Subject: Driverless pallet carriers for our rental fleet

Hello,

We rent handling equipment to warehouses, mostly for peak seasons. We want a low-profile driverless carrier that drives under a pallet's stand, lifts stand and pallet together, carries them away and sets them down elsewhere. We would take about 200 a year. It should be a middle-priced machine: sound, but without luxury.

It has to carry 1,500 kg, stand included, on 1,200 x 800 mm pallets, long side in the direction of travel. Customers load badly, so allow for a load centre 600 mm above the platform and 150 mm from its middle. Our stands are 960 mm clear between the legs, and the underside of their sheet-steel top is at 335 mm. Raise their feet at least 20 mm off the floor, within 10 seconds. The carrier must turn on the spot in a 1.9 m aisle, run at 1.2 m/s or more when loaded, and take 5% ramps.

The sites are dry halls with dusty concrete, so IP20 will do. People walk everywhere, so it must meet ISO 3691-4. It has to work an 8-hour shift on 48 V and recharge without anyone plugging it in. An empty carrier may weigh 500 kg at most, for our vans' tail lifts.

Renters are hard on machines. Our fitter should change a worn drive wheel on site within an hour, with hand tools, and replace dented covers one by one. Two people must be able to push a dead carrier out from under a rack, loaded or not.

We understand that you weld, machine and assemble in house, and buy castings, mouldings, extrusions, pressings, forgings, printed parts, cut sheet, electronics and drives from regular suppliers.

Kind regards,
Fleet purchasing

---

**What the stands and loads ask for**

I allow 450 kg for the carrier, so the laden total is 1,950 kg, or 19.1 kN. A 5% ramp takes 957 N. Rolling at an assumed 2% takes 383 N. X runs along the carrier and Y across.

**1. Fitting under the stand**

The lowered deck is at 310 mm, 25 mm under the stand's top. The body is 880 mm wide and 914 over the bumpers. The stop buttons make it 937, which leaves 11.5 mm a side. The floor plate's underside is 25 mm up. A 5% ramp uses up to about 17 mm of that, as decision 4 shows. Cut corners bring the swept circle to 1,686 mm over the bumpers; square ones would sweep 1,777.

**2. Two rising rails, not a table**

The pallet's outer runners lie 350 mm from the centreline. Two load rails push up there, through the stand's top, so the carrier's middle bears nothing. The battery and electronics sit under a light, fixed lid. A full table would have to come off to reach them.

**3. Lifting in 277 mm of height**

A scissor lift with 500 mm arms, folded to 50 mm between pins, needs about ten times the load as push: 147 kN. Four 25 x 5 ball screws push straight up instead. A motor in line with its screw would be too tall (205 + 200 mm), so it stands beside it, through a 20:1 gearhead and gears of 36 and 44 teeth.

- The runner bears 78 mm outboard of the ram. That moment acts over about 47 mm of the 70 mm bronze bush, and at friction 0.15 it adds half to the lifting force.
- With the load's centre 150 mm off diagonally, one ram needs 14.7 x 0.64 x 0.65 x 1.5 + 0.2 = 9.4 kN. The drivers allow 12.
- The screw then needs 9,400 x 0.005 / (2π x 0.9) = 8.3 N m. The motor offers 0.64 x 24.4 = 15.6 before losses.
- The ball nut floats 0.3 mm each way, so only the bush takes side load on the hardened 60 mm ram.

The rails are 5 mm S355 channels. If a central load stands on the pallet's end blocks only, 3.7 kN x 152 mm = 560 N m gives 65 MPa at the web's windows. Twist adds to that; I estimate 175 MPa in all. A load 150 mm off diagonally puts 14.7 x 0.65 x 0.60 = 5.7 kN on one block, which makes about 270 MPa: to be tested, and the welds' fatigue worked out.

**4. Grip, empty and laden**

The hardest stop is 2.8 kN at the floor. At friction 0.4 it needs 7 kN on the drive wheels. Springs set for that would lift the empty carrier, which weighs 4.4 kN, and ballast would break the mass limit.

So each drive wheel shares a rocker arm with the castor at -X. The pivot is 280 mm from the wheel and 330 from the castor. With centred weight the drive wheels carry (610/890) x (330/610) = 37%, which is 7.1 kN laden and at rest. A ramp's crest or foot swings the arm 2.0 degrees; it has 2.6 one way and 3 the other. At the foot the frame pitches by 30.5 mm in 890, or 3.4%, so its -X end dips by (762 - 280) x 3.4%, about 17 mm.

The frame therefore stands on the pivots and the +X castors. At rest it tips when the load is 1,950 x 280 / 1,500 = 364 mm off centre. The hardest stop takes 130 mm of that and a 5% slope 45, which leaves about 190.

**5. Driving and turning**

| Need at each wheel | Available |
|---|---|
| Ramp: 1,340 N / 2 x 0.1 m = 67 N m | 70 rated, 140 peak |
| 1.2 m/s | 143 rpm on 200 mm tyres: 1.5 m/s |
| Worst load at rest: about 555 kg | reducer bearings: 700 kg; tyre to be tested |
| Castor, worst at rest: about 540 kg, at +X | 600 kg |

The motors are 1.2 kW servos on 20:1 wheel reducers. Two 6 N m brakes give 2.4 kN at the floor, which stops the laden carrier from 1.5 m/s in 0.9 m. Swinging the castors round from rest under full load is the hardest duty. I estimate 110 to 130 N m a wheel, so I choose castors with a long 50 mm trail and crowned treads.

**6. A frame with holes where it needs strength**

The frame is S235: an 8 mm floor plate and 6 mm webs, with tenons that set the webs' spacing. The wheel needs a 204 mm arch in the side web. A bolted 6 mm door carries the shear across it. With the carrier jacked up, the fitter takes off the side cover and door, undoes six M8 screws and slides the wheel out. Motor and reducer follow the same way.

**7. A shift's energy, and charging unattended**

The battery holds 48 V x 120 Ah = 5.8 kWh. A shift at an average of 600 W takes 4.8. Charging contacts would collect dust and take knocks, so a coil looks down through the floor plate. At 60 A it restores a shift in about 1.7 hours. An aluminium shield turns its stray field away from the steel.

**8. People around it**

An open waist runs round the body. Two safety scanners hang in it at opposite corners, each turned to watch one end and one side. Bumpers wrap both ends. A sensing edge under each deck rim stops the rail on a finger. There are four stop buttons.

**9. Getting a dead carrier out**

A flap at -X covers the isolator's handle and a brake-release button. One at +X has a 24 V socket that feeds only the safety controller's and wheel brakes' branches. The lift's own brakes hold the load up while it is pushed.

Swinging a laden carrier's castors round takes up to 1,130 N, too much for two people. So a 6 mm towing eye stands on the floor plate behind each flap and takes a hand winch's hook. With rolling and a 5% ramp the pull is 1,130 + 383 + 957 = 2,470 N, which bends the eye's 50 mm foot at about 53 MPa. The pull must be in line: 30 degrees sideways adds 218 MPa, and S235 yields. The recess behind the flap is slotted, so that the end cover draws off over the eye.

**10. Leads that move**

Leads pass the battery inside the two lid rails. Motor leads hang in loops to the rocking arms. Each sensing edge's lead rolls with its rail. Service loops behind the end webs let the end covers come off.

**Making, at 200 a year**

Press tools and casting dies do not pay.

- Frame, rails, arms: laser-cut plate, bent where needed, welded. Seats and bores that must align are machined after welding.
- Covers: 2 mm DC01, laser-cut and bent at 2 mm inside radius, in separate panels so that one can be replaced.
- Gear cases: milled 6061, with both gear axes bored in one set-up for their spacing.
- Columns, wheel hubs: turned 6061. Rams: C45, hardened, ground and chromed.
- Gears: hobbed 16MnCr5, case-hardened.
- Tyres: rubber vulcanised onto the hubs.
- Camera pods: printed PA12, for their undercuts.
- Bought: motors, reducers, ball screws, castors, guide bushes, battery, safety edges and electronics.

**Assembly**

1. Weld the frame, machine the lift pads and pivots, and coat it.
2. Slide the rocker arms in from the -X end; shim and pin them. Fit the castors.
3. Bolt in the drive units from the sides, then wheels and doors.
4. Build the lift units on the bench and set them on their dowels.
5. Fit coil, charger, battery and electronics plate.
6. Bolt on the upper carrier plate and lid rails.
7. Fit lower covers, level the scanners, snap in the bumpers.
8. Fit upper covers, load rails, lid and hatch.

**Check against the brief**

- 1,500 kg, centre 600 mm up and 150 mm off: tipping met (about 190 mm) and lifting force met (9.4 of 12 kN). Rail stress to be tested. Castors missed: the hardest stop adds over 100 kg to a leading one, which then passes its 600 kg for a moment. Castors for at least 800 kg, with the same trail and crowned treads, must replace them, as such a stop on a ramp puts up to 540 + 1,500 x (130 + 45) / 890 x 0.64 = 730 kg on the heavier side's; that load is to be measured. They may cost height, and a rocker arm that swings up brings its castor's seat within about 5 mm of the corner ledge. So a castor has to be found that is less than 5 mm taller than the present 116, or arm and ledge need a new shape.
- Stand: met, with 25 mm above and 11.5 each side. The narrow sides demand accurate docking.
- Lift: met; 365 - 335 = 30 mm clear, full stroke in 5.5 s.
- Aisle: the carrier's 1,686 mm fits, but turning from rest under full load isn't shown. It runs near peak torque and will be slow; to be tested. With the load 150 mm toward +X, friction 0.4 on 5.8 kN gives 115 N m a wheel, within the 110 to 130 estimated. If the wheels slip, the castors need a longer trail.
- Speed: met, 1.5 m/s on the level.
- Ramp: to be tested. 67 of 70 N m leaves little for worn castors, and the 8 mm of clearance left at the foot is little for a rough joint. Over 70, a 25:1 reducer is needed (87 N m, still 1.2 m/s); if the floor plate touches, the frame must ride higher.
- Braking grip: to be tested on dust. With the load 150 mm toward +X, the hardest stop in that direction needs friction of about 0.57, as it also takes weight off the drive wheels. At decision 4's 0.4 only about 2,000 N holds and the wheels slide. They slide 1,950 x 1.5² / (2 x 2,000) = 1.1 m, and an assumed 0.3 s of reaction adds 0.45. That makes 1.55 m, so I set the scanners' fields to reach 2 m beyond the bumpers at full speed. If the longest slide measured takes more than that with its reaction, the fields must grow or the speed must come down, though not under the 1.2 m/s asked for.
- 8 hours: to be tested; it rests on the 600 W average. Worn to 80%, the battery holds 4.6 kWh, not 4.8, so it needs more cells or charging in breaks, which the buyer must allow. 48 V: met.
- Recharging unattended: to be tested. The floor pad isn't in the model yet and must fit under the 25 mm clearance.
- Mass: met. The class figure is 400 kg and my sum of the parts about 445, to be weighed.
- IP20 and ISO 3691-4: to be tested. The middle of each side has no bumper and relies on the scanners.
- Wheel change within an hour: to be tested.
- Pushing by two: missed laden if the castors must swing first, else to be tested. Rolling takes about 383 N laden, but the swing up to 2 x 1,300 x 293 / 675 = 1,130 N, too much for two: decision 5's 130 N m is 1,300 N at each drive wheel, 293 mm from the carrier's centre, and the castors swivel 675 mm from it. So each end has a towing eye, and a hand winch for at least 2.5 kN goes to each site with the carriers; anchored to a parked truck, it starts the carrier. As the pull is estimated, it must be measured before the winch is chosen. The buyer has yet to say whether a winch may replace the push; if not, the castors must swing more easily. A raised load stays up, as a dead carrier has no means to lower it.
- Single covers: partly missed. Each panel is a separate piece, but some need other parts off first: the lid for an end fascia, the deck plate for a side fascia, the load rail for an upper corner, and both load rail and scanner for a lower corner that has a scanner above it. I ask the buyer whether that longer job is acceptable; if not, these covers need fixings that open from outside.
- Price: not costed; to be worked out before release.

**Overloaded castors**

The model that follows still has the 600 kg castors. They hold up its release, and so do the price and all that is still to be tested, above all the slide on dust and the laden turn; the covers, the winch and charging in breaks wait for the buyer's answer.

design.py (build123d, millimetres) builds the pieces and their assembly, and ends with product, the parts list, where each made piece names the folder of its shop programs. Its other words: bodies: what moves as one, the first standing still; joins: how the copies of a body hold; joints: a tree, each at 0 in the pose drawn; stops: copies that meet at the end of a range; couples: gears, screws, belts and cables; rolls: how it runs on the floor; cables: drawn only; order: each copy with the way it comes from, and how far; show: about six seconds of the product at work; along: threaded on before the wire is fixed; carries: the load of its use; yearly: how many are made in a year; spec: the ratings, loads, sizes and flows of such a product; drives: what moves each axis; tools: tool points with their payload. Part 1 of 4:

FILE: design.py
"""Low-profile lifting carrier for 1,500 kg: two bogies, each with a drive wheel and a castor, two more castors, and two load rails on four ball screws.

X runs along the robot, Y across, Z up. Frame plates and covers take the robot's centre on the floor as their datum."""

import math
from collections import namedtuple
from functools import cache

from build123d import *


# Skin
HALF_L, HALF_W = 745, 440
CUT_X, CUT_Y = 170, 90  # the cut corners
SEAM_X, SEAM_Y, SEAM = 462, 205, 2
CLEARANCE = 25  # above the floor
LEDGE_Z, UPPER_Z, RIM_Z, DECK_Z = 157, 218, 303, 310
WAIST_L, WAIST_W, WAIST_CUT_X, WAIST_CUT_Y = 638, 342, 110, 102
SKIN, SKIN_R = 2, 2
SKIRT_Z, END_SKIRT_Z = 44, 49
BUMPER_H, BUMPER_W, BUMPER_END_R = 18, 17, 8
BUMPER_Z = CLEARANCE + BUMPER_H / 2
FITTING_Z, END_STOP_Z, SIDE_STOP_X = 259, 131, -208
SIDE_FUNNEL_X, END_FUNNEL_Y = 414, 145
PANEL_HOLE, PANEL_THREAD, PANEL_PITCH = 22.3, 22, 1.5  # IEC 60947-5-1 panel fitting
BEZEL_Y, BEZEL_L, BEZEL_H, BEZEL_R, BEZEL_LAP, BEZEL_DEPTH = 277, 107, 50, 13, 2, 14
FUNNEL_RIM, FUNNEL_DEPTH, FUNNEL_RELIEF, FUNNEL_BACK, PROUD, BEZEL_THREAD = 2.5, 7, 2, 14, 1, 6
SLIT_L, SLIT_H, CAMERA_PITCH, CAMERA_DEPTH = 76, 12, 92, 20
CAMERA_SCREWS = [(-CAMERA_PITCH / 2, 0), (CAMERA_PITCH / 2, 0)]
LAMP_X, LAMP_END, LAMP_H, LENS, LENS_LAP, LIGHT_BAR_T = 538, 15, 23, 2, 5, 2.5
STAY_XS, STAY_Z, STAY_Y, STOP_STAY_PITCH = (487, 515), 287, 413, 44
POD_X, POD_OUT, POD_TAIL, POD_SCREW_X, POD_SCREW_PITCH, POD_WINDOW_H = 566, 25, 615, 556, 62, 78
POD_TAPER, POD_LEAD_X, POD_BEZEL_T = 6, 588, 1.5
POD_Z = (SKIRT_Z + LEDGE_Z) / 2
DECK_T, LID_T, MAT_T = 5, 4, 3
DECK_SCREWS = [(x, 238) for x in (-620, -490, -245, 0, 245, 490, 620)] + [(x, 368) for x in (-490, 0, 490)]
HATCH_AT, HATCH_L, HATCH_W, PULL_D = (-560, 55), 130, 230, 20
PULL_AT = (HATCH_AT[0] + 47, HATCH_AT[1])
FLAP_L, FLAP_H, FLAP_Z, FLAP_SEAM = 170, 44, 86, 1
SCANNER_AT, SCANNER_FOOT_Z, SCANNER_TOP_Z, SCANNER_BACK = (640, 345), 161, 268, 62

# Cover fixings
WAIST_TOP_Z, WAIST_SCREW_Z, SIDE_SCREW_XS, END_SCREW_YS = 213, 200, (-380, -130, 130, 380), (-110, 110)
CORNER_TOP_Z, CORNER_FLANGE, CORNER_SCREWS = 180, 120, [(-48, 171), (48, 171)]
FASCIA_FOOT, FASCIA_LIP, FASCIA_SCREW = 40, 16, 29
TAB_YS, TAB_W, TAB_SCREWS = (215, 315), 60, [(695, 235), (695, 295)]
BRACKET, BRACKET_R, STRUT, STRUT_R = 3, 3, 4, 4  # struts are thick enough to tap M4
SCANNER_SCREWS = [(-40, -35), (40, -35), (-24, 14), (24, 14)]
SCANNER_PLUG_XS, SCANNER_PLUG_Z, CAMERA_PLUG_X, PLUG_L = (-11, 11), 248, -32, 4
# A scanner's bracket is locked between nuts on three studs: 3 mm up or down on each levels the scan plane by 2 degrees either way
SCANNER_FEET, SCANNER_SEAT_Z, SCANNER_WELL, LEVEL_NUT_H = [(-66, -35), (66, -35), (0, -118)], UPPER_Z + 6, 104, 2.5
PANEL_NUT_AF, PANEL_NUT_H, MAT_HOLE = 27, 5, 10
FUNNEL_THROAT, FUNNEL_THROAT_Z, FUNNEL_SEAT, FUNNEL_SEAT_Z, FUNNEL_NECK, FUNNEL_D = 9, -6, 14, -8, 19.6, 26
LID_RAIL_Y, LID_RAIL_L = 173, 660
LID_RAIL_WINDOWS = [(170, 50, (-190, 190), 255), (130, 50, (0,), 255), (130, 28, (-565, 565), 248)]  # length, height, places along, height of the middle
TIE_XS, TIE_ZS = (85, 300, 450), (240, 282)
LID_SCREWS = [(x, y) for x in (-645, -215, 215, 645) for y in (-187, 187)]
MAGNET_D, MAGNET_T, MAGNET_SEAT = 12, 3, 12.2
HATCH_MAGNETS, FLAP_MAGNETS = [(HATCH_AT[0], HATCH_AT[1] + y) for y in (-103, 103)], [(-75, 0), (75, 0)]
RECESS_L, RECESS_DEPTH, RECESS_FLANGE, RECESS_Y = 110, 30, 45, 28
RECESS_SOCKETS = [(-RECESS_Y, 0), (RECESS_Y, 0)]
TRACK_BACK, TRACK_X0, BUMPER_LEAD_X, BUMPER_LEAD_Z, BUMPER_LEAD_INSET, BUMPER_LEAD_BEND = 2, 474, 468, 37, 6, 16
RAIL_EDGE, RAIL_EDGE_INSET = 10, 4

# Frame
FLOOR_T, WEB, WEB_R, BULKHEAD_T, CARRIER_T, CARRIER_INSET = 8, 6, 8, 8, STRUT, 8
FLOOR_Z = CLEARANCE + FLOOR_T
FRAME_Z = UPPER_Z - CARRIER_T
BAY_Y, BAY_X0, BULKHEAD_X = 176, 76, 496
BAY_X1 = WAIST_L - SKIN - WEB
SIDE_WEB_Y = WAIST_W - SKIN
TENON_XS, TENON_L, TENON_H, TENON_PLAY = (200, 440), 40, 6, 0.3
LUG, LUG_H, LUG_XS = 30, 32, (-560, -100, 100, 560)
LUGS = [(x, side * (BAY_Y + WEB + LUG / 2)) for x in LUG_XS for side in (-1, 1)]
WHEEL_WELL_L, WHEEL_WELL_Y, WHEEL_ARCH, TYRE_WINDOW, BATTERY_WELL = 184, 186, 204, (80, 78), (400, 270)
BOGIE_ROOM_Z, WING_Y, WING_Z = 156, 232, 181  # a bogie slides in under these
DOOR_L, DOOR_H, DOOR_Z = 330, 114, 95
DOOR_SCREWS = [(side * x, DOOR_Z + z) for side in (-1, 1) for x in (118, 150) for z in (-45, 0, 45)]
PORT_WINDOW, NIPPLE_HOLE, BAY_WINDOWS, BAY_WINDOW_Z, BAY_WINDOW_H, WINDOW_R = 60, 22, ((135, 60), (400, 130)), 125, 110, 20
FAN_Y, FAN_Z, FAN_SQUARE, FAN_BORE, FAN_PITCH, FAN_T, GUARD_T = 95, 95, 80, 76, 71.5, 25, 2  # 80 mm fan
CHARGER_FANS = [(-45, 135), (45, 135)]
GRILLE_SLOT, GRILLE_PITCH, GRILLE_LENGTHS = 8, 14, (50, 70, 76, 70, 50)
GROMMET_HOLE, END_GROMMET_HOLE, END_GROMMET_BORE, END_GROMMETS = 20, 36, 28, [(0, END_STOP_Z), (RECESS_Y, FLAP_Z)]
TOW_EYE, TOW_HOLE, TOW_Y, TOW_SLOT = (727, FLAP_Z), 14, 3, 12  # just off the middle, clear of the isolator's way out

# Castors
# A long trail and crowned treads let the drive wheels swing them round from rest under a full load.
CASTOR_X, CASTOR_Y, CASTOR_H, CASTOR_D, CASTOR_TRAIL, CASTOR_CROWN, CASTOR_WELL, SEAT_T = 610, 290, 116, 90, 50, 4, 214, 12
CASTOR_PLATE, CASTOR_PLATE_T, CASTOR_HOLES = (110, 135), 8, (80, 105)

# Bogies and drive units; lengths along the axle count outward from the rocker arm's inner face
# Each rocker arm shares its load between a drive wheel and the castor at -X. Empty or laden, the drive wheels carry about 37% and each pair of castors 31 to 32%.
# The frame stands on the two pivots and the castors at +X. A full load, 600 mm above the deck, tips it only from 190 mm off centre, in the hardest stop on a 5% ramp.
WHEEL_D, WHEEL_W, TYRE_T, WHEEL_IN = 200, 70, 15, 69
AXLE_Z = WHEEL_D / 2
ARM_Y, ARM_T, PIVOT_X, PIVOT_Z = 189, 20, -280, 75
ARM_MIDDLE, WHEEL_Y = ARM_Y + ARM_T / 2, ARM_Y + WHEEL_IN + WHEEL_W / 2
ARM_HEAD, ARM_RING, BOGIE_SEAT_X = -650, 67, 505
ROCK = (-2.6, 3)  # as far as the pads: the drive wheel stands 20 mm over or 23 mm under its castors' line; crest and foot of a 5% ramp take 15
PAD_SQUASH = 0.3  # degrees more, until a heel of the arm stands on the floor plate
STOP_PAD, STOP_PAD_T, STOP_PAD_R, STOP_PAD_XS, HEEL_L = (50, 18), 10, 4, (-490, 121), 18
PIN_D, BUSH_D, BUSH_L, BUSH_FLANGE, TUBE_D, TUBE_COLLAR, TUBE_L = 25, 32, 30, 3.5, 45, 50, 140.6
SHIM_D, SHIM_T = 35, 2  # DIN 988 packs, picked to leave 0.2 to 0.4 of end play between the welded walls
TUBE_Y = (BAY_Y + SIDE_WEB_Y - TUBE_L) / 2
KEEPER_T, KEEPER_H, KEEPER_PITCH, KEEPER_BITE = 6, 24, 40, 4.5
KEEPER_SCREWS = [(-KEEPER_PITCH / 2, 0), (KEEPER_PITCH / 2, 0)]
KEEPER_Z = PIVOT_Z + PIN_D / 2 - KEEPER_BITE + KEEPER_H / 2
PIN_IN, PIN_OUT, PIN_PLAY, PIN_FEED_Z, PIN_FEED_D = SIDE_WEB_Y - BAY_Y + 3, KEEPER_T + 12, 0.1, -46, 3
REDUCER_RATIO, REDUCER_PILOT, REDUCER_CIRCLE, REDUCER_FLANGE_D, REDUCER_FLANGE, REDUCER_BARREL = 20, 110, 128, 144, 10, 100
OUTPUT_FACE, OUTPUT_L, OUTPUT_PILOT, WHEEL_CIRCLE, HUB_WEB = 117, 30, 40, 62, 12
MOTOR_L, BRAKE_L, ENCODER_L, ENCODER_PLUG_X = 112, 34, 20, 7
MOTOR_SQUARE, MOTOR_PILOT, MOTOR_CIRCLE, MOTOR_SHAFT, MOTOR_FLANGE = 80, 70, 90, 19, 8  # 80 mm servo flange

# Lift units; heights count from the floor plate
LIFT_X, LIFT_Y, STROKE, LEAD = 375, 272, 55, 5
LIMITS, HARD_STOPS = (-0.5, STROKE + 1), (-1.5, STROKE + 7)  # lifts at which the switches trip, and at which metal meets
MODULE, GEAR_TEETH, PINION_TEETH, BACKLASH, GEAR_Z, GEAR_W, GEARHEAD_RATIO = 2, 44, 36, 0.12, 11, 16, 20
CENTRES = MODULE * (GEAR_TEETH + PINION_TEETH) / 2
CASE_X0, CASE_X1, CASE_W, CASE_R, CASE_H, CASE_STEP, PAD_H, POCKET_H = -125, 63, 104, 10, 69, -48, 42, 33
LIFT_PAD_STOCK, LIFT_PAD_T, GASKET_T, DOWEL_D, DOWEL_L, DOWEL_SEAT, DOWELS = 8, 5.5, 0.5, 6, 12, 9, [(-46, -37), (-46, 37)]
CASE_Z = LIFT_PAD_T + GASKET_T
GEAR_ROOM, PINION_ROOM, CASE_HOLE, CASE_SINK, CASE_SINK_D = 96, 80, 40, 12, 15
CASE_BOLTS_HIGH, CASE_BOLTS_LOW = [(53, -42), (53, 42)], [(-114, -41), (-114, 41)]
GEARHEAD_CIRCLE, GEARHEAD_SHAFT, GEARHEAD_L, LIFT_MOTOR_L, LIFT_BRAKE_L, LIFT_ENCODER_L = 52, 14, 70, 80, 33, 22
LIFT_PILOT, LIFT_CIRCLE, LIFT_SHAFT, LIFT_FLANGE = 50, 70, 14, 7  # 60 mm servo flange
JOURNAL, BEARING_D, BEARING_W, BEARING_Z, WAVE_SPRING = 20, 47, 14, 37, 2  # 7204 B
CAP_D, CAP_H = 76, 5
COLUMN_D, COLUMN_FLANGE, COLUMN_FLANGE_D, COLUMN_FLATS, COLUMN_PITCH = 88, 12, 120, 96, 74
RAM_D, RAM_Z, COLLAR_D, COLLAR_H, RAM_PILOT, RAM_CIRCLE, GUIDE_D, GUIDE_L = 60, 91, 68, 12, 20, 42, 70, 70
WIPER_D, WIPER_H, WIPER_LIP_D, WIPER_LIP = 68.6, 5, 66, 2  # groove for a 60 mm rod wiper
NUT_D, NUT_CIRCLE, NUT_FLANGE, NUT_ANGLES = 40, 51, 10, (0, 45, 135, 180, 225, 315)  # DIN 69051 nut, 25 x 5
RAM_BORE, RAM_BORE_D, RAM_RELIEF, RAM_PLAY, RAM_PILOT_PLAY, RAM_VENT = 125, 36, 3, 0.1, 0.4, 3
NUT_SEAT, NUT_FLOAT, NUT_END_PLAY, NUT_THREAD, RAM_THREAD, CASE_THREAD = 45, 0.6, 0.2, 12, 18, 15
GREASE_D, GREASE_CORE, GREASE_THREAD, FILLER_Z, PORT_Z = 8, 7, 8, 20, RAM_Z - NUT_FLANGE / 2  # M8 x 1 for nipples DIN 71412, plugs DIN 906 and breathers
BEAM_T, BEAM_R, BEAM_Y0, BEAM_Y1, BEAM_L, BEAM_DEPTH, BEAM_FLANGE_L, BEAM_TIP_Y = 5, 10, 207, 396, 729, 58, 590, 340
BEAM_Z, BEAM_Y = DECK_Z - DECK_T, (BEAM_Y0 + BEAM_Y1) / 2
BEAM_WINDOWS = [(-130, BEAM_Y), (130, BEAM_Y)]
SADDLE_L, SADDLE_T, SPOT_FACE_D, SPOT_FACE = 100, 15, 92, 1
RIB_Y, RIB_T, RIB_END, RIB_DEPTH, RIB_STEP_X, RIB_TIP_DEPTH = 325, 10, 722, 45, 530, 20
SADDLE_Z = BEAM_Z - BEAM_T
RAM_L = SADDLE_Z - SADDLE_T + SPOT_FACE - FLOOR_Z - RAM_Z
COLUMN_H = RAM_Z + RAM_L + HARD_STOPS[0] - CASE_H
GUIDE_Z = RAM_Z + COLLAR_H + HARD_STOPS[1]
SWITCH_ZS = (RAM_Z + LIMITS[0], RAM_Z + COLLAR_H + LIMITS[1])  # a switch trips as the collar's leading edge reaches its axis
SWITCH_TIP, SWITCH_L = COLLAR_D / 2 + 1, 30  # half of the sensing range from the collar
SWITCH_SEAT, SWITCH_SEAT_W, SWITCH_SLOT, SWITCH_SHIFT = 42.5, 24, 8.5, 2  # a switch is set by sliding its plate so far either way
SWITCH_PLATE_W, SWITCH_PLATE_T, SWITCH_PLATE_YS, SWITCH_SCREWS = 16, 4, (-10, 31), [(0, 14), (0, 22)]
GEAR_NUT, GEAR_NUT_D, GEAR_NUT_H = 17, 28, 8.7  # GUK 17 x 1

# Electrics; a unit's size is length over its feet, width, height
BATTERY_X, BATTERY_SIZE, BATTERY_BOLTS, BATTERY_FOOT = 380, (440, 320, 178), (460, 240), 6
COIL_X, COIL_SIZE, COIL_PITCH, COIL_PLUG_L, COIL_PLUG_Z = -440, 220, 240, 20, 12
COIL_WELL, SHIELD_SIZE, SHIELD_T, SHIELD_PITCH = 300, 332, 5, 284
PLATE_X0, PLATE_X1, PLATE_W, PLATE_T, PILLAR_H = -610, -88, 336, 4, 22
PLATE_Z = FLOOR_Z + PILLAR_H + PLATE_T
PILLARS = [(x, y) for x in (-599, -255, -98) for y in (-158, 158)]
FOOT, FOOT_T, SOCKET_H = 12, 4, 10
WHEEL_DRIVE_SIZE, WHEEL_DRIVES = (140, 64, 100), [(-174, -120), (-174, 120)]
LIFT_DRIVE_SIZE, LIFT_DRIVES = (116, 40, 80), [(-322, y) for y in (-72, -24, 24, 72)]
BLOCK_SIZE, BLOCK_AT = (70, 156, 36), (-209, 0)
CONTACTOR_SIZE, CONTACTOR_AT = (76, 64, 62), (-131, -38)
FUSE_SIZE, FUSE_AT = (76, 50, 32), (-131, 58)
CHARGE_FUSE_SIZE, CHARGE_FUSE_AT = (76, 30, 28), (-131, 13)
CHOPPER_SIZE, CHOPPER_AT = (80, 104, 60), (-553, 103)
RELAY_SIZE, RELAY_AT = (100, 28, 30), (-448, 151)
CONVERTER_SIZE, CONVERTER_AT = (116, 62, 46), (-322, -132)
RADIO_SIZE, RADIO_AT = (116, 62, 40), (-322, 132)
COMPUTER_SIZE, COMPUTER_AT = (124, 160, 62), (-448, -82)
SAFETY_SIZE, SAFETY_AT = (124, 130, 96), (-448, 68)
CHARGER_SIZE, CHARGER_AT = (290, 48, 150), (112, 0)
HUB_SIZE, SIDE_HUB_AT, END_HUB_AT, HUB_PITCH = (130, 28, 18), (0, -325), (650, 0), 20
BOARD_L, BOARD_W, BOARD_T, BOARD_AT, BOARD_LIFT = 84, 160, 1.6, (-560, -66), 10
BOARD_HOLES = [(x * (BOARD_L / 2 - 5), y * (BOARD_W / 2 - 5)) for x in (-1, 1) for y in (-1, 0, 1)]
BOARD_PLUGS = {"inlet": (24, -58), "computer": (28, -40), "drivers": (28, -27), "brakes": (28, -14), "rescue": (28, 6), "safety": (28, 22), "bus": (24, 52),
               "hub 1": (-24, -58), "hub 2": (-24, -39), "hub 3": (-24, -20), "hub 4": (-24, 19),
               "fan 1": (-24, 36), "fan 2": (-24, 50), "speaker": (-24, 64)}
ANTENNA_AT, ANTENNA_STUD, ANTENNA_PLUG_Z, POD_LEAD_AT, POD_LEAD_Z = (612, -316), 12, 240, (190, 305), 75
ISOLATOR_SIZE, ISOLATOR_AT, ISOLATOR_SHAFT, HANDLE_BARREL_L = (50, 48, 44), (-RECESS_Y, FLAP_Z), 6, 14
ISOLATOR_POLES, ISOLATOR_SCREWS, ISOLATOR_AUX = [(-14, 0), (14, 0)], [(-20, -18), (20, 18)], (-12, 24)

# DIN 6885 keys, tight in their shafts: width, the hub's and the shaft's keyway from the axis, start along the shaft, length
Key = namedtuple("Key", "width hub shaft start length")
MOTOR_KEY = Key(6, MOTOR_SHAFT / 2 + 2.8, MOTOR_SHAFT / 2 - 3.5, 8, 25)
GEAR_KEY = Key(6, JOURNAL / 2 + 2.8, JOURNAL / 2 - 3.5, GEAR_Z + 4, 20)
PINION_KEY = Key(5, GEARHEAD_SHAFT / 2 + 2.3, GEARHEAD_SHAFT / 2 - 3, -26, 18)
KEY_GRIP = 0.02

TAP_DRILL = {3: 2.5, 4: 3.3, 5: 4.2, 6: 5, 8: 6.8, 10: 8.5, 16: 14}
PITCH = {3: 0.5, 4: 0.7, 5: 0.8, 6: 1, 8: 1.25, 10: 1.5, 16: 2}
CLEAR = {3: 3.4, 4: 4.5, 5: 5.5, 6: 6.6, 8: 9, 10: 11}
SUNK_HEAD = 2.24  # ISO 10642 head, in thread diameters
BASE = (Align.CENTER, Align.CENTER, Align.MIN)
CENTRE = [(0, 0)]


# Layout
def ring(d, count, start=0):
    return [(d / 2 * math.cos(math.radians(start + k * 360 / count)), d / 2 * math.sin(math.radians(start + k * 360 / count))) for k in range(count)]


def corners(length, width, at=(0, 0)):
    return [(at[0] + a * length / 2, at[1] + b * width / 2) for a in (-1, 1) for b in (-1, 1)]


def on(place, spots):
    """Spots of a placed unit, seen from above."""
    return [tuple((place * Pos(x, y)).position)[:2] for x, y in spots]


def beside(path, gap):
    """The path that runs gap to the left of this one, mitred at its corners."""
    points = [Vector(*p) for p in path]
    lefts = [Vector(0, 0, 1).cross(b - a).normalized() for a, b in zip(points, points[1:])]
    moved = [p + (u + v) * (gap / (1 + u.dot(v))) for p, u, v in zip(points, lefts[:1] + lefts, lefts + lefts[-1:])]
    return [(p.X, p.Y) for p in moved]


def corner_path(inset=0):
    """The skin round the +X +Y corner, from seam to seam."""
    return beside([(HALF_L, SEAM_Y + SEAM / 2), (HALF_L, HALF_W - CUT_Y), (HALF_L - CUT_X, HALF_W), (SEAM_X + SEAM / 2, HALF_W)], inset)


def waist_path(inset=0):
    return beside([(WAIST_L, SEAM_Y + SEAM / 2), (WAIST_L, WAIST_W - WAIST_CUT_Y), (WAIST_L - WAIST_CUT_X, WAIST_W), (SEAM_X + SEAM / 2, WAIST_W)], inset)


def plan(inset):
    """The eight corners of the plan, anticlockwise."""
    a, b = corner_path(inset)[1:3]
    half = [a, b, (-b[0], b[1]), (-a[0], a[1])]
    return half + [(-x, -y) for x, y in half]


def facet(a, b, z=0):
    """The upright face from a to b: x along it, y up, z outward, origin at its middle."""
    a, b = Vector(*a, z), Vector(*b, z)
    return Plane((a + b) / 2, x_dir=b - a, z_dir=(b - a).cross(Vector(0, 0, 1)))


def along(a, b):
    """Midway between a and b, with +Y to the right of the way from a to b."""
    return Location(Plane((Vector(*a) + Vector(*b)) / 2, x_dir=Vector(*a) - Vector(*b), z_dir=(0, 0, 1)))


def flip(spot, x=1, y=1):
    return (spot[0] * x, spot[1] * y, *spot[2:])


def feet(size):
    return [(-(size[0] - FOOT) / 2, 0), ((size[0] - FOOT) / 2, 0)]


def sole(x, z=FLOOR_Z + STOP_PAD_T, more=0):
    """A point of the rocker arm's underside, which lies flat at the height z at the end of its swing, or so many degrees more."""
    swing = math.radians(abs(ROCK[x > PIVOT_X]) + more)
    return (x, PIVOT_Z - (PIVOT_Z - z) / math.cos(swing) + abs(x - PIVOT_X) * math.tan(swing))


def over_pad(x):
    """The underside over the stop pad at x, and the steel heel beside it."""
    x0, x1 = x - STOP_PAD[0] / 2 - 5, x + STOP_PAD[0] / 2 + 5
    return [sole(x0), sole(x1), *(sole(x1 + 6 + toe, FLOOR_Z, PAD_SQUASH) for toe in (0, HEEL_L))]


def mirrored(half):
    """A whole run or section, from its +Y half."""
    return [flip(spot, 1, -1) for spot in half[::-1]] + half


CUT_ANGLE = math.degrees(math.atan2(CUT_Y, CUT_X))
CUT_L = math.hypot(CUT_X, CUT_Y)
TURNS = [Rot(0, 0, 0), Rot(0, 0, 180)]
QUARTERS = [(-1, -1), (1, -1), (-1, 1), (1, 1)]
SIDE_FACE, END_FACE = Plane.XZ.offset(HALF_W), Plane.YZ.offset(HALF_L)
CUT_FACE = facet(*corner_path()[1:3])
WAIST_FACES = [facet(*(flip(p, x, y) for p in waist_path()[1:3][::x * y])) for x, y in QUARTERS]
POD_FACE = facet((POD_X + POD_OUT, HALF_W + POD_OUT), (POD_X, HALF_W))
LIFTS = [Pos(x * LIFT_X, y * LIFT_Y, FLOOR_Z) for x, y in QUARTERS]  # each with its motor toward -X, clear of pivot and bulkhead
AXLES = [turn * Pos(0, -ARM_Y, AXLE_Z) * Rot(90, 0, 0) for turn in TURNS]
SCANNERS = [turn * Pos(*SCANNER_AT) * Rot(0, 0, -45) for turn in TURNS]  # on the diagonal, so that each looks along one end and one side
HUBS = [turn * place for place in (Pos(*SIDE_HUB_AT, UPPER_Z), Pos(*END_HUB_AT, UPPER_Z) * Rot(0, 0, 90)) for turn in TURNS]
CHARGER = Pos(*CHARGER_AT, FLOOR_Z) * Rot(0, 0, 90)
CASTOR_BOLTS = corners(*CASTOR_HOLES, (CASTOR_X, CASTOR_Y))
FAN_BOLTS = [spot for y in (-FAN_Y, FAN_Y) for spot in corners(FAN_PITCH, FAN_PITCH, (y, FAN_Z))]
NUT_BOLTS = [ring(NUT_CIRCLE, 1, angle)[0] for angle in NUT_ANGLES]
SIDE_FEET = [(x, FASCIA_SCREW - HALF_W) for x in SIDE_SCREW_XS]
STOP_FEET = [(SIDE_STOP_X + side * STOP_STAY_PITCH / 2, -STAY_Y) for side in (-1, 1)]
END_FEET = [(HALF_L - FASCIA_SCREW, y) for y in END_SCREW_YS]
STAY_FEET = [flip((x, STAY_Y), *q) for q in QUARTERS for x in STAY_XS]
TAB_FEET = [flip(spot, *q) for q in QUARTERS for spot in TAB_SCREWS]
PLATE_FEET = [spot for size, places in ((WHEEL_DRIVE_SIZE, WHEEL_DRIVES), (LIFT_DRIVE_SIZE, LIFT_DRIVES), (BLOCK_SIZE, [BLOCK_AT]), (CONTACTOR_SIZE, [CONTACTOR_AT]),
                                        (FUSE_SIZE, [FUSE_AT]), (CONVERTER_SIZE, [CONVERTER_AT]), (RADIO_SIZE, [RADIO_AT]), (COMPUTER_SIZE, [COMPUTER_AT]), (SAFETY_SIZE, [SAFETY_AT]),
                                        (CHARGE_FUSE_SIZE, [CHARGE_FUSE_AT]), (CHOPPER_SIZE, [CHOPPER_AT]), (RELAY_SIZE, [RELAY_AT]))
              for at in places for spot in on(Pos(*at), feet(size))]
POD_LEADS = [flip(POD_LEAD_AT, 1, side) for side in (-1, 1)]
BOARD_FEET = on(Pos(*BOARD_AT), BOARD_HOLES)
SHIELD_FEET = corners(SHIELD_PITCH, SHIELD_PITCH, (COIL_X, 0))
ANTENNAS = [ANTENNA_AT, flip(ANTENNA_AT, -1, -1)]
RAM_BOLTS = ring(RAM_CIRCLE, 4, 45)
SWITCH_FACE = Plane.YZ.offset(SWITCH_SEAT)
SWITCH_SPOTS = [Pos(0, z - CASE_H) * turn for z, turn in zip(SWITCH_ZS, TURNS)]  # on that face of a column, with the plates toward each other
SWITCH_BOLTS = [spot for switch in SWITCH_SPOTS for spot in on(switch, SWITCH_SCREWS)]
ISOLATOR_HOLES = on(Pos(*ISOLATOR_AT), ISOLATOR_POLES)

# The tracks of a bumper: length, the mitres at its start and end, and its screws along it
Track = namedtuple("Track", "length start end screws")
END_MITRE, SIDE_MITRE = (90 - CUT_ANGLE) / 2, CUT_ANGLE / 2
END_TRACK = Track(2 * (HALF_W - CUT_Y), END_MITRE, END_MITRE, (-300, -100, 100, 300))
CORNER_TRACK = Track(CUT_L, SIDE_MITRE, END_MITRE, (-60, 60))
SIDE_TRACK = Track(HALF_L - CUT_X - TRACK_X0, 0, SIDE_MITRE, (-30, 30))
BUMPER_PATH = mirrored([*corner_path()[1:3], (SEAM_X, HALF_W)])
TRACK_PATH = mirrored([*corner_path()[1:3], (TRACK_X0, HALF_W)])
TRACK_SCREWS = [Location(facet(a, b, BUMPER_Z)) * Pos(x, 0) for a, b, track in zip(TRACK_PATH, TRACK_PATH[1:], (SIDE_TRACK, CORNER_TRACK, END_TRACK, CORNER_TRACK, SIDE_TRACK)) for x in track.screws]


# Features, added to the part that is being built
def boss(d, z0, z1, at=CENTRE, plane=Plane.XY, mode=Mode.ADD):
    with Locations(plane.offset(min(z0, z1))), Locations(*at):
        Cylinder(d / 2, abs(z1 - z0), align=BASE, mode=mode)


def bore(d, z0, z1, at=CENTRE, plane=Plane.XY):
    boss(d, z0, z1, at, plane, Mode.SUBTRACT)


def block(length, width, z0, z1, at=CENTRE, plane=Plane.XY, r=0, mode=Mode.ADD):
    with BuildSketch(plane.offset(z0)) as outline:
        with Locations(*at):
            RectangleRounded(length, width, r) if r else Rectangle(length, width)
    extrude(outline.sketch, amount=z1 - z0, mode=mode)


def window(length, width, z0, z1, at=CENTRE, plane=Plane.XY, r=0):
    block(length, width, z0, z1, at, plane, r, Mode.SUBTRACT)


def tapped(d, face, depth, at, plane=Plane.XY):
    """Blind threads; the tap drill goes three pitches deeper."""
    bore(d, face, face + depth, at, plane)
    bore(TAP_DRILL[d], face, face + depth + math.copysign(3 * PITCH[d], depth), at, plane)


def countersunk(d, face, depth, at):
    with Locations(Plane.XY.offset(face)), Locations(*at):
        CounterSinkHole(CLEAR[d] / 2, SUNK_HEAD * d / 2, depth, counter_sink_angle=90)


def outline_of(points, plane=Plane.XY, r=0):
    with BuildSketch(plane) as sketch:
        Polygon(*points, align=None)
        if r:
            fillet(sketch.vertices(), r)
    return sketch.sketch


def plate(points, z0, z1, plane=Plane.XY, r=0, mode=Mode.ADD):
    extrude(outline_of(points, plane.offset(z0), r), amount=z1 - z0, dir=plane.z_dir, mode=mode)


def folded(path, t, r, z0, z1, plane=Plane.XY):
    """Sheet of thickness t to the left of the path, bent to the inside radius r at each corner."""
    back = beside(path, t)
    with BuildSketch(plane.offset(z0)) as section:
        Polygon(*path, *back[::-1], align=None)
        for before, here, after, mate in zip(path, path[1:], path[2:], back[1:]):
            left = (Vector(*here) - Vector(*before)).cross(Vector(*after) - Vector(*here)).Z > 0
            for spot, radius in ((here, r + t * left), (mate, r + t * (not left))):
                fillet(section.vertices().sort_by_distance((*spot, 0))[0], radius)
    extrude(section.sketch, amount=z1 - z0, dir=plane.z_dir)


def turned(profile):
    """A full turn about Z of the profile, given as (diameter, z)."""
    revolve(outline_of([(d / 2, z) for d, z in profile], Plane.XZ), Axis.Z)


def teeth(count, z0, z1):
    """Involute teeth of 20 degrees, 2.25 modules deep, one of them on +X."""
    pitch_r, angle = MODULE * count / 2, math.radians(20)
    base_r, root_r, tip_r = pitch_r * math.cos(angle), pitch_r - 1.25 * MODULE, pitch_r + MODULE
    start_r = max(base_r, root_r)

    def flank(r, middle, side):
        rolled = math.acos(min(base_r / r, 1))
        half = (math.pi * MODULE / 2 - BACKLASH) / (2 * pitch_r) + math.tan(angle) - angle - math.tan(rolled) + rolled
        return r * math.cos(middle + side * half), r * math.sin(middle + side * half)

    with BuildSketch(Plane.XY.offset(z0)) as wheel:
        with BuildLine():
            for k in range(count):
                middle, step = 2 * math.pi * k / count, 2 * math.pi / count
                for side in (-1, 1):
                    ThreePointArc(*(flank(r, middle, side) for r in (start_r, pitch_r, tip_r)))
                    if start_r > root_r:
                        Line(flank(root_r, middle, side), flank(start_r, middle, side))
                Line(flank(tip_r, middle, -1), flank(tip_r, middle, 1))
                Line(flank(root_r, middle, 1), flank(root_r, middle + step, -1))
        make_face()
    extrude(wheel.sketch, amount=z1 - z0, dir=(0, 0, 1))


def keyway(width, r0, r1, z0, z1, mode=Mode.SUBTRACT):
    block(r1 - r0, width, z0, z1, [((r0 + r1) / 2, 0)], mode=mode)


def key_seat(key):
    keyway(key.width - KEY_GRIP, key.shaft, key.hub, key.start, key.start + key.length)


def other_hand(shape):
    with BuildPart() as part:
        add(mirror(shape, Plane.XZ, mode=Mode.PRIVATE))
    return part.part


# Lower covers
def make_side_cover():
    with BuildPart() as part:
        folded([(-WAIST_W, WAIST_TOP_Z), (-WAIST_W, LEDGE_Z), (-HALF_W, LEDGE_Z), (-HALF_W, CLEARANCE)], SKIN, SKIN_R, SEAM / 2 - SEAM_X, SEAM_X - SEAM / 2, Plane.YZ)
        bore(CLEAR[5], WAIST_W, WAIST_W - SKIN, [(x, WAIST_SCREW_Z) for x in SIDE_SCREW_XS], Plane.XZ)
    return part.part


def make_flap_cover():
    """An end's lower cover, with the opening for its flap."""
    with BuildPart() as part:
        folded([(HALF_L, END_SKIRT_Z), (HALF_L, LEDGE_Z), (WAIST_L, LEDGE_Z), (WAIST_L, WAIST_TOP_Z)], SKIN, SKIN_R, SEAM / 2 - SEAM_Y, SEAM_Y - SEAM / 2, Plane.XZ)
        bore(CLEAR[5], WAIST_L, WAIST_L - SKIN, [(y, WAIST_SCREW_Z) for y in END_SCREW_YS], Plane.YZ)
        bore(PANEL_HOLE, 0, -SKIN, [(0, END_STOP_Z)], END_FACE)
        window(FLAP_L, FLAP_H, 0, -SKIN, [(0, FLAP_Z)], END_FACE, 4)
    return part.part


def make_flap():
    """z = 0 is the cover's face."""
    with BuildPart() as part:
        block(FLAP_L - FLAP_SEAM, FLAP_H - FLAP_SEAM, -SKIN, 0, r=3.5)
        window(20, 7, -SKIN, 0, [(0, -FLAP_H / 2)], r=2)  # nail notch
    return part.part


def make_socket_recess():
    """Welded behind the cover; its flanges are the flap's seat."""
    half = [(RECESS_L / 2 + RECESS_FLANGE, -SKIN), (RECESS_L / 2, -SKIN), (RECESS_L / 2, -RECESS_DEPTH)]
    with BuildPart() as part:
        folded(half + [flip(spot, -1) for spot in half[::-1]], BRACKET, BRACKET_R, -FLAP_H / 2 - 2, FLAP_H / 2 + 2, Plane.XZ)
        bore(MAGNET_SEAT, -SKIN, -SKIN - BRACKET, FLAP_MAGNETS)
        bore(PANEL_HOLE, -RECESS_DEPTH, -RECESS_DEPTH - BRACKET, RECESS_SOCKETS)
        window(TOW_SLOT, FLAP_H, -RECESS_DEPTH, -RECESS_DEPTH - BRACKET, [(TOW_Y, -7)])  # the cover draws off over the towing eye
    return part.part


def make_corner_skirt():
    with BuildPart() as part:
        folded(corner_path(), SKIN, SKIN_R, SKIRT_Z, LEDGE_Z)
    return part.part


def corner_strip(along, x, inset):
    """A run of the skin from so far along the cut corner, round onto the side as far as x."""
    return beside([on(Location(CUT_FACE), [(along - CUT_L / 2, 0)])[0], corner_path()[2], (x, HALF_W)], inset)


def corner_window(along, x, z, height):
    plate(corner_strip(along, x, -1) + corner_strip(along, x, 2 * SKIN)[::-1], z - height / 2, z + height / 2, mode=Mode.SUBTRACT)


def make_pod_skirt():
    """The corner skirt with the window for a camera pod."""
    with BuildPart() as part:
        add(make_corner_skirt())
        corner_window(CUT_L - 36, POD_X + 1, POD_Z, POD_WINDOW_H)
        bore(CLEAR[4], SKIN - HALF_W, -HALF_W, [(POD_SCREW_X, POD_Z + side * POD_SCREW_PITCH / 2) for side in (-1, 1)], Plane.XZ)
    return part.part


def make_corner_ledge():
    """Lies flush inside a skirt; its flange is screwed to the waist."""
    face, flange = WAIST_FACES[3], CORNER_FLANGE
    across = Plane(face.origin, x_dir=face.z_dir, z_dir=-face.x_dir)
    with BuildPart() as part:
        plate(corner_path(SKIN) + waist_path(SKIN / 2)[::-1], LEDGE_Z - SKIN, LEDGE_Z)
        fillet([part.edges().filter_by(Axis.Z).sort_by_distance((*spot, LEDGE_Z))[0] for spot in corner_path(SKIN)[1:3]], SKIN_R)
        window(flange + 2 * SKIN, 4 * SKIN, -SKIN, 2 * SKIN, [(0, LEDGE_Z)], face)
        folded([(3 * SKIN, LEDGE_Z), (0, LEDGE_Z), (0, CORNER_TOP_Z)], SKIN, SKIN_R, -flange / 2, flange / 2, across)
        bore(CLEAR[5], 0, -SKIN, CORNER_SCREWS, face)
    return part.part


def make_corner_ledge_left():
    return other_hand(make_corner_ledge())


def make_camera_pod():
    """A wedge that turns an upright camera 45 degrees back along the side."""
    height, tongue = LEDGE_Z - SKIRT_Z, POD_WINDOW_H - 1
    tail = (POD_TAIL, HALF_W - (POD_TAIL - HALF_L + CUT_X) * CUT_Y / CUT_X)
    with BuildPart() as part:
        plate([(POD_X, HALF_W), (HALF_L - CUT_X, HALF_W), tail, (POD_X + POD_OUT, HALF_W + POD_OUT)], -height / 2, height / 2)
        for side in (-1, 1):
            plate([(HALF_W, side * height / 2), (HALF_W + POD_OUT, side * (height / 2 - POD_TAPER)), (HALF_W + POD_OUT, side * height / 2)], POD_X, POD_TAIL, Plane.YZ, mode=Mode.SUBTRACT)
        plate([(POD_X + 2, HALF_W + 1), (POD_X + 2, HALF_W - SKIN), (POD_SCREW_X - 7, HALF_W - SKIN), (POD_SCREW_X - 7, HALF_W - 11), (POD_X + 16, HALF_W - 11), (POD_X + 16, HALF_W + 1)], -tongue / 2, tongue / 2)  # tongue behind the skirt
        window(15, SLIT_L + 4, 0, -11, plane=POD_FACE)
        bore(9, -HALF_W - 8, 20 - HALF_W, [(POD_LEAD_X, 0)], Plane.XZ)
        bore(2.7, SKIN - HALF_W, 11 - HALF_W, [(POD_SCREW_X, side * POD_SCREW_PITCH / 2) for side in (-1, 1)], Plane.XZ)
    return part.part


def make_pod_bezel():
    half, height = POD_OUT / math.sqrt(2), (LEDGE_Z - SKIRT_Z) / 2
    with BuildPart() as part:
        plate([(-half, POD_TAPER - height), (half, -height), (half, height), (-half, height - POD_TAPER)], 0, POD_BEZEL_T, r=2)
        with BuildSketch():
            SlotOverall(SLIT_L, SLIT_H, rotation=90)
        extrude(amount=POD_BEZEL_T, mode=Mode.SUBTRACT)
    return part.part


TRACK_SECTION = mirrored([(TRACK_BACK, 6), (5.5, 6), (5.5, 4.5), (7, 4.5), (7, 7.5), (0, 7.5)])  # C-track for a safety edge's snap foot


def mitred(section, length, start, end):
    """A length of this section along X, its back on y = 0."""
    with BuildPart() as part:
        plate(section, -length, length, Plane.YZ)
        for way, mitre in ((-1, start), (1, end)):
            split(bisect_by=Plane((way * length / 2, 0, 0), z_dir=(-way, math.tan(math.radians(mitre)), 0)))
    return part.part


def track(length, start, end, screws):
    with BuildPart() as part:
        add(mitred(TRACK_SECTION, length, start, end))
        bore(CLEAR[4], 0, -TRACK_BACK, [(x, 0) for x in screws], Plane.XZ)
    return part.part


def make_end_track():
    return track(*END_TRACK)


def make_corner_track():
    return track(*CORNER_TRACK)


def make_side_track():
    return track(*SIDE_TRACK)


# Upper covers
def make_side_fascia():
    with BuildPart() as part:
        folded([(-HALF_W, RIM_Z), (-HALF_W, UPPER_Z), (FASCIA_FOOT - HALF_W, UPPER_Z)], SKIN, SKIN_R, SEAM / 2 - SEAM_X, SEAM_X - SEAM / 2, Plane.YZ)
        bore(PANEL_HOLE, 0, -SKIN, [(x, FITTING_Z) for x in (-SIDE_FUNNEL_X, SIDE_STOP_X, 0, SIDE_FUNNEL_X)], SIDE_FACE)
        bore(CLEAR[4], UPPER_Z, UPPER_Z + SKIN, SIDE_FEET + STOP_FEET)
    return part.part


def make_end_fascia():
    with BuildPart() as part:
        folded([(HALF_L - FASCIA_FOOT, UPPER_Z), (HALF_L, UPPER_Z), (HALF_L, RIM_Z), (HALF_L - FASCIA_LIP, RIM_Z)], SKIN, SKIN_R, SEAM / 2 - SEAM_Y, SEAM_Y - SEAM / 2, Plane.XZ)
        bore(PANEL_HOLE, 0, -SKIN, [(y, FITTING_Z) for y in (-END_FUNNEL_Y, 0, END_FUNNEL_Y)], END_FACE)
        bore(CLEAR[4], UPPER_Z, UPPER_Z + SKIN, END_FEET)
    return part.part


def make_upper_corner():
    y0, y1 = TAB_YS
    with BuildPart() as part:
        folded(corner_path(), SKIN, SKIN_R, UPPER_Z, RIM_Z)
        window(y1 - y0 + 2 * SKIN, 6 * SKIN, 0, -SKIN, [((y0 + y1) / 2, UPPER_Z)], END_FACE)
        folded([(HALF_L - TAB_W, UPPER_Z), (HALF_L, UPPER_Z), (HALF_L, UPPER_Z + 4 * SKIN)], SKIN, SKIN_R, -y1, -y0, Plane.XZ)
        corner_window(LAMP_END, LAMP_X, FITTING_Z, LAMP_H)
        window(BEZEL_L - 2 * BEZEL_LAP + 0.6, BEZEL_H - 2 * BEZEL_LAP + 0.6, 0, -SKIN, [(BEZEL_Y, FITTING_Z)], END_FACE, BEZEL_R - BEZEL_LAP + 0.3)
        bore(CLEAR[4], -HALF_W, SKIN - HALF_W, [(x, STAY_Z) for x in STAY_XS], Plane.XZ)
        bore(CLEAR[4], UPPER_Z, UPPER_Z + SKIN, TAB_SCREWS)
    return part.part


def make_upper_corner_left():
    return other_hand(make_upper_corner())


def stay(pitch, height):
    """An angle with two screws in its foot; origin under the foot, at the inside of the cover."""
    folded([(-36, 0), (0, 0), (0, height)], STRUT, STRUT_R, -pitch / 2 - 10, pitch / 2 + 10, Plane.YZ)
    bore(CLEAR[4], 0, STRUT, [(x, STAY_Y - HALF_W + SKIN) for x in (-pitch / 2, pitch / 2)])


def make_corner_stay():
    """Holds the side of an upper corner."""
    pitch = STAY_XS[1] - STAY_XS[0]
    with BuildPart() as part:
        stay(pitch, STAY_Z - UPPER_Z + 6)
        bore(4, 0, STRUT, [(x, STAY_Z - UPPER_Z) for x in (-pitch / 2, pitch / 2)], Plane.XZ)
    return part.part


def make_stop_stay():
    """Takes a blow on the side's stop button into the carrier."""
    height = FITTING_Z - UPPER_Z - SKIN
    with BuildPart() as part:
        stay(STOP_STAY_PITCH, height + 22)
        bore(PANEL_HOLE, 0, STRUT, [(0, height)], Plane.XZ)
    return part.part


def make_lamp_lens():
    with BuildPart() as part:
        folded(corner_strip(LAMP_END - LENS_LAP, LAMP_X - LENS_LAP, SKIN), LENS, 2 * LENS, -LAMP_H / 2 - LENS_LAP, LAMP_H / 2 + LENS_LAP)
    return part.part


def make_camera_bezel():
    """z = 0 is the cover's face."""
    with BuildPart() as part:
        block(BEZEL_L, BEZEL_H, 0, PROUD, r=BEZEL_R)
        block(BEZEL_L - 2 * BEZEL_LAP, BEZEL_H - 2 * BEZEL_LAP, -BEZEL_DEPTH, 0, r=BEZEL_R - BEZEL_LAP)
        with BuildSketch(Plane.XY.offset(PROUD)):
            RectangleRounded(BEZEL_L - 2 * FUNNEL_RIM, BEZEL_H - 2 * FUNNEL_RIM, BEZEL_R - FUNNEL_RIM)
        extrude(amount=-FUNNEL_DEPTH, taper=45, mode=Mode.SUBTRACT)
        with BuildSketch():
            SlotOverall(SLIT_L, SLIT_H)
        extrude(amount=-BEZEL_DEPTH, mode=Mode.SUBTRACT)
        tapped(3, -BEZEL_DEPTH, BEZEL_THREAD, CAMERA_SCREWS)
    return part.part


def make_sensor_funnel():
    """z = 0 is the cover's face; M22 x 1.5 behind it, and a seat for the ultrasonic sensor."""
    with BuildPart() as part:
        turned([(FUNNEL_THROAT, FUNNEL_THROAT_Z), (15.5, 0), (22.5, FUNNEL_RIM), (FUNNEL_D - 1, FUNNEL_RIM), (FUNNEL_D, FUNNEL_RIM - 0.5), (FUNNEL_D, 0), (FUNNEL_NECK, 0),
                (FUNNEL_NECK, -FUNNEL_RELIEF), (PANEL_THREAD, -FUNNEL_RELIEF), (PANEL_THREAD, 1 - FUNNEL_BACK), (PANEL_THREAD - 2, -FUNNEL_BACK), (FUNNEL_SEAT + 1, -FUNNEL_BACK),
                (FUNNEL_SEAT, 0.5 - FUNNEL_BACK), (FUNNEL_SEAT, FUNNEL_SEAT_Z), (FUNNEL_THROAT, FUNNEL_SEAT_Z)])
    return part.part


# Deck
def make_deck_plate():
    a, b = corner_path()[1:3]
    with BuildPart() as part:
        plate([(-HALF_L, SEAM_Y + SEAM / 2), (HALF_L, SEAM_Y + SEAM / 2), a, b, flip(b, -1), flip(a, -1)], -DECK_T, 0, r=SKIN + SKIN_R)
        countersunk(6, 0, DECK_T, DECK_SCREWS)
    return part.part


def lid_sheet(thickness):
    block(2 * HALF_L, 2 * SEAM_Y - SEAM, 0, thickness, r=SKIN_R)
    window(HATCH_L, HATCH_W, 0, thickness, [HATCH_AT], r=8)
    bore(PULL_D, 0, thickness, [flip(PULL_AT, -1)])  # the lid's own finger hole


def hatch_sheet(thickness):
    block(HATCH_L - SEAM, HATCH_W - SEAM, 0, thickness, [HATCH_AT], r=7)
    bore(PULL_D, 0, thickness, [PULL_AT])


def make_lid():
    with BuildPart() as part:
        lid_sheet(LID_T)
        countersunk(4, LID_T, LID_T, LID_SCREWS)
    return part.part


def make_lid_mat():
    with BuildPart() as part:
        lid_sheet(MAT_T)
        bore(MAT_HOLE, 0, MAT_T, LID_SCREWS)
    return part.part


def make_hatch():
    with BuildPart() as part:
        hatch_sheet(LID_T)
    return part.part


def make_hatch_mat():
    with BuildPart() as part:
        hatch_sheet(MAT_T)
    return part.part


def make_hatch_frame():
    """The hatch's seat under the lid."""
    with BuildPart() as part:
        block(HATCH_L + 20, HATCH_W + 4, -LID_T, 0, [HATCH_AT], r=10)
        window(HATCH_L - 14, HATCH_W - 44, -LID_T, 0, [HATCH_AT], r=10)
        bore(MAGNET_SEAT, -LID_T, 0, HATCH_MAGNETS)
    return part.part


# Welded frame
def tenons(xs, plane):
    """Under a web, for the floor plate's slots, which set the webs' spacing for welding."""
    block(TENON_L, TENON_H, 0, WEB, [(x, FLOOR_Z - TENON_H / 2) for x in xs], plane)

def make_floor_plate():
    with BuildPart() as part:
        plate(plan(BRACKET), 0, FLOOR_T, r=4)
        bore(CASTOR_WELL, 0, FLOOR_T, corners(2 * CASTOR_X, 2 * CASTOR_Y))
        window(WHEEL_WELL_L, 2 * (HALF_W - WHEEL_WELL_Y), 0, FLOOR_T, [(0, -HALF_W), (0, HALF_W)], r=8)
        window(COIL_WELL, COIL_WELL, 0, FLOOR_T, [(COIL_X, 0)], r=60)  # keeps steel out of the coil's field
        window(*BATTERY_WELL, 0, FLOOR_T, [(BATTERY_X, 0)], r=30)
        window(TENON_L + TENON_PLAY, WEB + TENON_PLAY, 0, FLOOR_T, [spot for x in TENON_XS for y in (BAY_Y + WEB / 2, SIDE_WEB_Y - WEB / 2) for spot in corners(2 * x, 2 * y)])
        bore(8, 0, FLOOR_T, [spot for lift in LIFTS for spot in on(lift, CASE_BOLTS_HIGH + CASE_BOLTS_LOW)] + corners(*BATTERY_BOLTS, (BATTERY_X, 0)))
        bore(DOWEL_D + 3, 0, FLOOR_T, [spot for lift in LIFTS for spot in on(lift, DOWELS)])  # run-out for the reamer
        bore(6, 0, FLOOR_T, PILLARS)
        bore(5, 0, FLOOR_T, SHIELD_FEET + on(CHARGER, feet(CHARGER_SIZE)))
        bore(8, 0, FLOOR_T, [tuple((turn * screw * Pos(0, 0, -BRACKET)).position)[:2] for turn in TURNS for screw in TRACK_SCREWS])  # notches for the screws' tips
    return part.part


def make_side_web():
    """At +X its bent end stands on a castor seat, at -X it clears the bogie. Wheel and drive unit slide out through the arch."""
    a, b = (Vector(*flip(spot, 1, -1)) for spot in waist_path(SKIN)[1:3])
    tip = a + (b - a).normalized() * 12
    inside = Plane.XZ.offset(SIDE_WEB_Y - WEB)
    with BuildPart() as part:
        folded([(-tip.X, tip.Y), (-b.X, b.Y), (b.X, b.Y), (tip.X, tip.Y)], WEB, WEB_R, FLOOR_Z, FRAME_Z)
        tenons([side * x for x in TENON_XS for side in (-1, 1)], inside)
        for side, z in ((-1, BOGIE_ROOM_Z), (1, CASTOR_H + SEAT_T)):
            window(200, 2 * WAIST_W, 0, z, [(side * (BULKHEAD_X + 100), -WAIST_W)])
        bore(WHEEL_ARCH, 0, WEB, [(0, AXLE_Z)], inside)
        window(WHEEL_ARCH, AXLE_Z, 0, WEB, [(0, AXLE_Z / 2)], inside)
        window(PORT_WINDOW, PORT_WINDOW, 0, WEB, [(side * LIFT_X, FLOOR_Z + PORT_Z) for side in (-1, 1)], inside, WINDOW_R)
        bore(NIPPLE_HOLE, 0, WEB, [(side * LIFT_X - CENTRES, FLOOR_Z + FILLER_Z) for side in (-1, 1)], inside)
        bore(GROMMET_HOLE, 0, WEB, [(POD_LEAD_AT[0], POD_LEAD_Z)], inside)
        bore(PIN_D, 0, WEB, [(PIVOT_X, PIVOT_Z)], inside)
        bore(6, 0, WEB, on(Pos(PIVOT_X, KEEPER_Z), KEEPER_SCREWS) + DOOR_SCREWS, inside)
        bore(5, 0, WEB, [(x, WAIST_SCREW_Z) for x in SIDE_SCREW_XS], inside)
        for face in WAIST_FACES[:2]:
            bore(5, -SKIN, -SKIN - WEB, CORNER_SCREWS, face)
    return part.part


def make_side_web_left():
    return other_hand(make_side_web())


def make_wheel_door():
    """Carries the side web's shear across the wheel's arch."""
    with BuildPart() as part:
        block(DOOR_L, DOOR_H, 0, WEB, [(0, DOOR_Z)], r=8)
        bore(CLEAR[6], 0, WEB, DOOR_SCREWS)
    return part.part


def make_bay_wall():
    with BuildPart() as part:
        block(BAY_X1 - BAY_X0, FRAME_Z - FLOOR_Z, -WEB / 2, WEB / 2, [((BAY_X0 + BAY_X1) / 2, (FLOOR_Z + FRAME_Z) / 2)], Plane.XZ)
        tenons(TENON_XS, Plane.XZ.offset(-WEB / 2))
        for x, length in BAY_WINDOWS:
            window(length, BAY_WINDOW_H, -WEB, WEB, [(x, BAY_WINDOW_Z)], Plane.XZ, WINDOW_R)
        bore(PIN_D, -WEB, WEB, [(-PIVOT_X, PIVOT_Z)], Plane.XZ)
    return part.part


def make_cross_web():
    with BuildPart() as part:
        block(2 * BAY_Y, FRAME_Z - FLOOR_Z, -WEB / 2, WEB / 2, [(0, (FLOOR_Z + FRAME_Z) / 2)], Plane.YZ)
        bore(FAN_BORE, -WEB, WEB, CHARGER_FANS, Plane.YZ)
        bore(4, -WEB, WEB, [spot for fan in CHARGER_FANS for spot in corners(FAN_PITCH, FAN_PITCH, fan)], Plane.YZ)
        window(40, 50, -WEB, WEB, [(0, FLOOR_Z)], Plane.YZ, 10)
    return part.part


def make_end_web():
    half = [(BAY_Y + WEB, FLOOR_Z), (BAY_Y + WEB, WING_Z), (WING_Y, WING_Z), (WING_Y, FRAME_Z)]
    with BuildPart() as part:
        plate(half + [flip(spot, -1) for spot in half[::-1]], BAY_X1, BAY_X1 + WEB, Plane.YZ)
        inside = Plane.YZ.offset(BAY_X1)
        with BuildSketch(inside):
            for k, length in enumerate(GRILLE_LENGTHS, -2):
                with Locations(*((y + k * GRILLE_PITCH, FAN_Z) for y in (-FAN_Y, FAN_Y))):
                    SlotOverall(length, GRILLE_SLOT, rotation=90)
        extrude(amount=WEB, mode=Mode.SUBTRACT)
        bore(END_GROMMET_HOLE, 0, WEB, END_GROMMETS, inside)  # no more than the leads need, so that the fans' air has to cross the bay
        bore(GROMMET_HOLE, 0, WEB, ISOLATOR_HOLES, inside)
        bore(4, 0, WEB, FAN_BOLTS + on(Pos(*ISOLATOR_AT), ISOLATOR_SCREWS), inside)
        bore(5, 0, WEB, [(y, WAIST_SCREW_Z) for y in END_SCREW_YS], inside)
    return part.part


def make_bulkhead():
    width, middle = SIDE_WEB_Y - BAY_Y - 2 * WEB, (SIDE_WEB_Y + BAY_Y) / 2
    with BuildPart() as part:
        block(width, FRAME_Z - FLOOR_Z, -BULKHEAD_T / 2, BULKHEAD_T / 2, [(middle, (FLOOR_Z + FRAME_Z) / 2)], Plane.YZ)
        window(80, 44, -BULKHEAD_T, BULKHEAD_T, [(middle, 82)], Plane.YZ, WINDOW_R)
    return part.part


def make_castor_seat():
    tip = CASTOR_X + CASTOR_PLATE[0] / 2 + 5
    with BuildPart() as part:
        plate([(BULKHEAD_X, BAY_Y + WEB), (640, BAY_Y + WEB), (tip, 220), (tip, 360), (540, 360), (BULKHEAD_X, 345)], -SEAT_T / 2, SEAT_T / 2)
        bore(10, -SEAT_T, SEAT_T, CASTOR_BOLTS)
    return part.part


def make_lug():
    """Takes the carrier's screw, and before that an eye bolt for hoisting the bare frame."""
    with BuildPart() as part:
        block(LUG, LUG, -LUG_H, 0)
        bore(10, 0, -LUG_H)
    return part.part


def make_bumper_rail():
    with BuildPart() as part:
        folded(BUMPER_PATH, BRACKET, BRACKET_R, CLEARANCE, CLEARANCE + BUMPER_H)
        window(2 * (TRACK_X0 - SEAM_X), 2 * (CLEARANCE + BUMPER_H - FLOOR_Z), 0, -BRACKET, [(SEAM_X, CLEARANCE + BUMPER_H)], SIDE_FACE)  # for the bumper's lead
        for screw in TRACK_SCREWS:
            bore(4, 0, -BRACKET, plane=Plane(screw))
    return part.part


def make_towing_eye():
    """Stands on the floor plate and reaches into the flap's recess, for a hand winch's hook."""
    x, z = TOW_EYE
    with BuildPart() as part:
        plate([(x - 37, FLOOR_Z), (x + 13, FLOOR_Z), (x + 13, z + 6), (x + 7, z + 12), (x - 7, z + 12), (x - 13, z + 6), (x - 37, FLOOR_Z + 12)], -TOW_Y - WEB / 2, WEB / 2 - TOW_Y, Plane.XZ)
        bore(TOW_HOLE, -2 * WEB, WEB, [TOW_EYE], Plane.XZ)
    return part.part


def make_lift_pad():
    """Origin under the ball screw. The four pads are faced, drilled and reamed in one set-up of the welded frame, so that the rams stand parallel and on their pitch.
    Each lies 10 mm from the side web, which leaves room for the web's fillet and the cutter's rim."""
    with BuildPart() as part:
        case_outline(0, LIFT_PAD_T)
        bore(CASE_HOLE, 0, LIFT_PAD_T, [(0, 0), (-CENTRES, 0)])
        bore(CLEAR[8], 0, LIFT_PAD_T, CASE_BOLTS_HIGH + CASE_BOLTS_LOW)
        bore(DOWEL_D, 0, LIFT_PAD_T, DOWELS)
    return part.part


def make_coil_shield():
    """Carries the charging coil and turns its stray field away from the frame."""
    with BuildPart() as part:
        block(SHIELD_SIZE, SHIELD_SIZE, 0, SHIELD_T, r=45)
        window(COIL_SIZE + 4, COIL_SIZE + 4, 0, SHIELD_T, r=12)
        bore(5, 0, SHIELD_T, corners(COIL_PITCH, COIL_PITCH))
        bore(CLEAR[5], 0, SHIELD_T, corners(SHIELD_PITCH, SHIELD_PITCH))
    return part.part
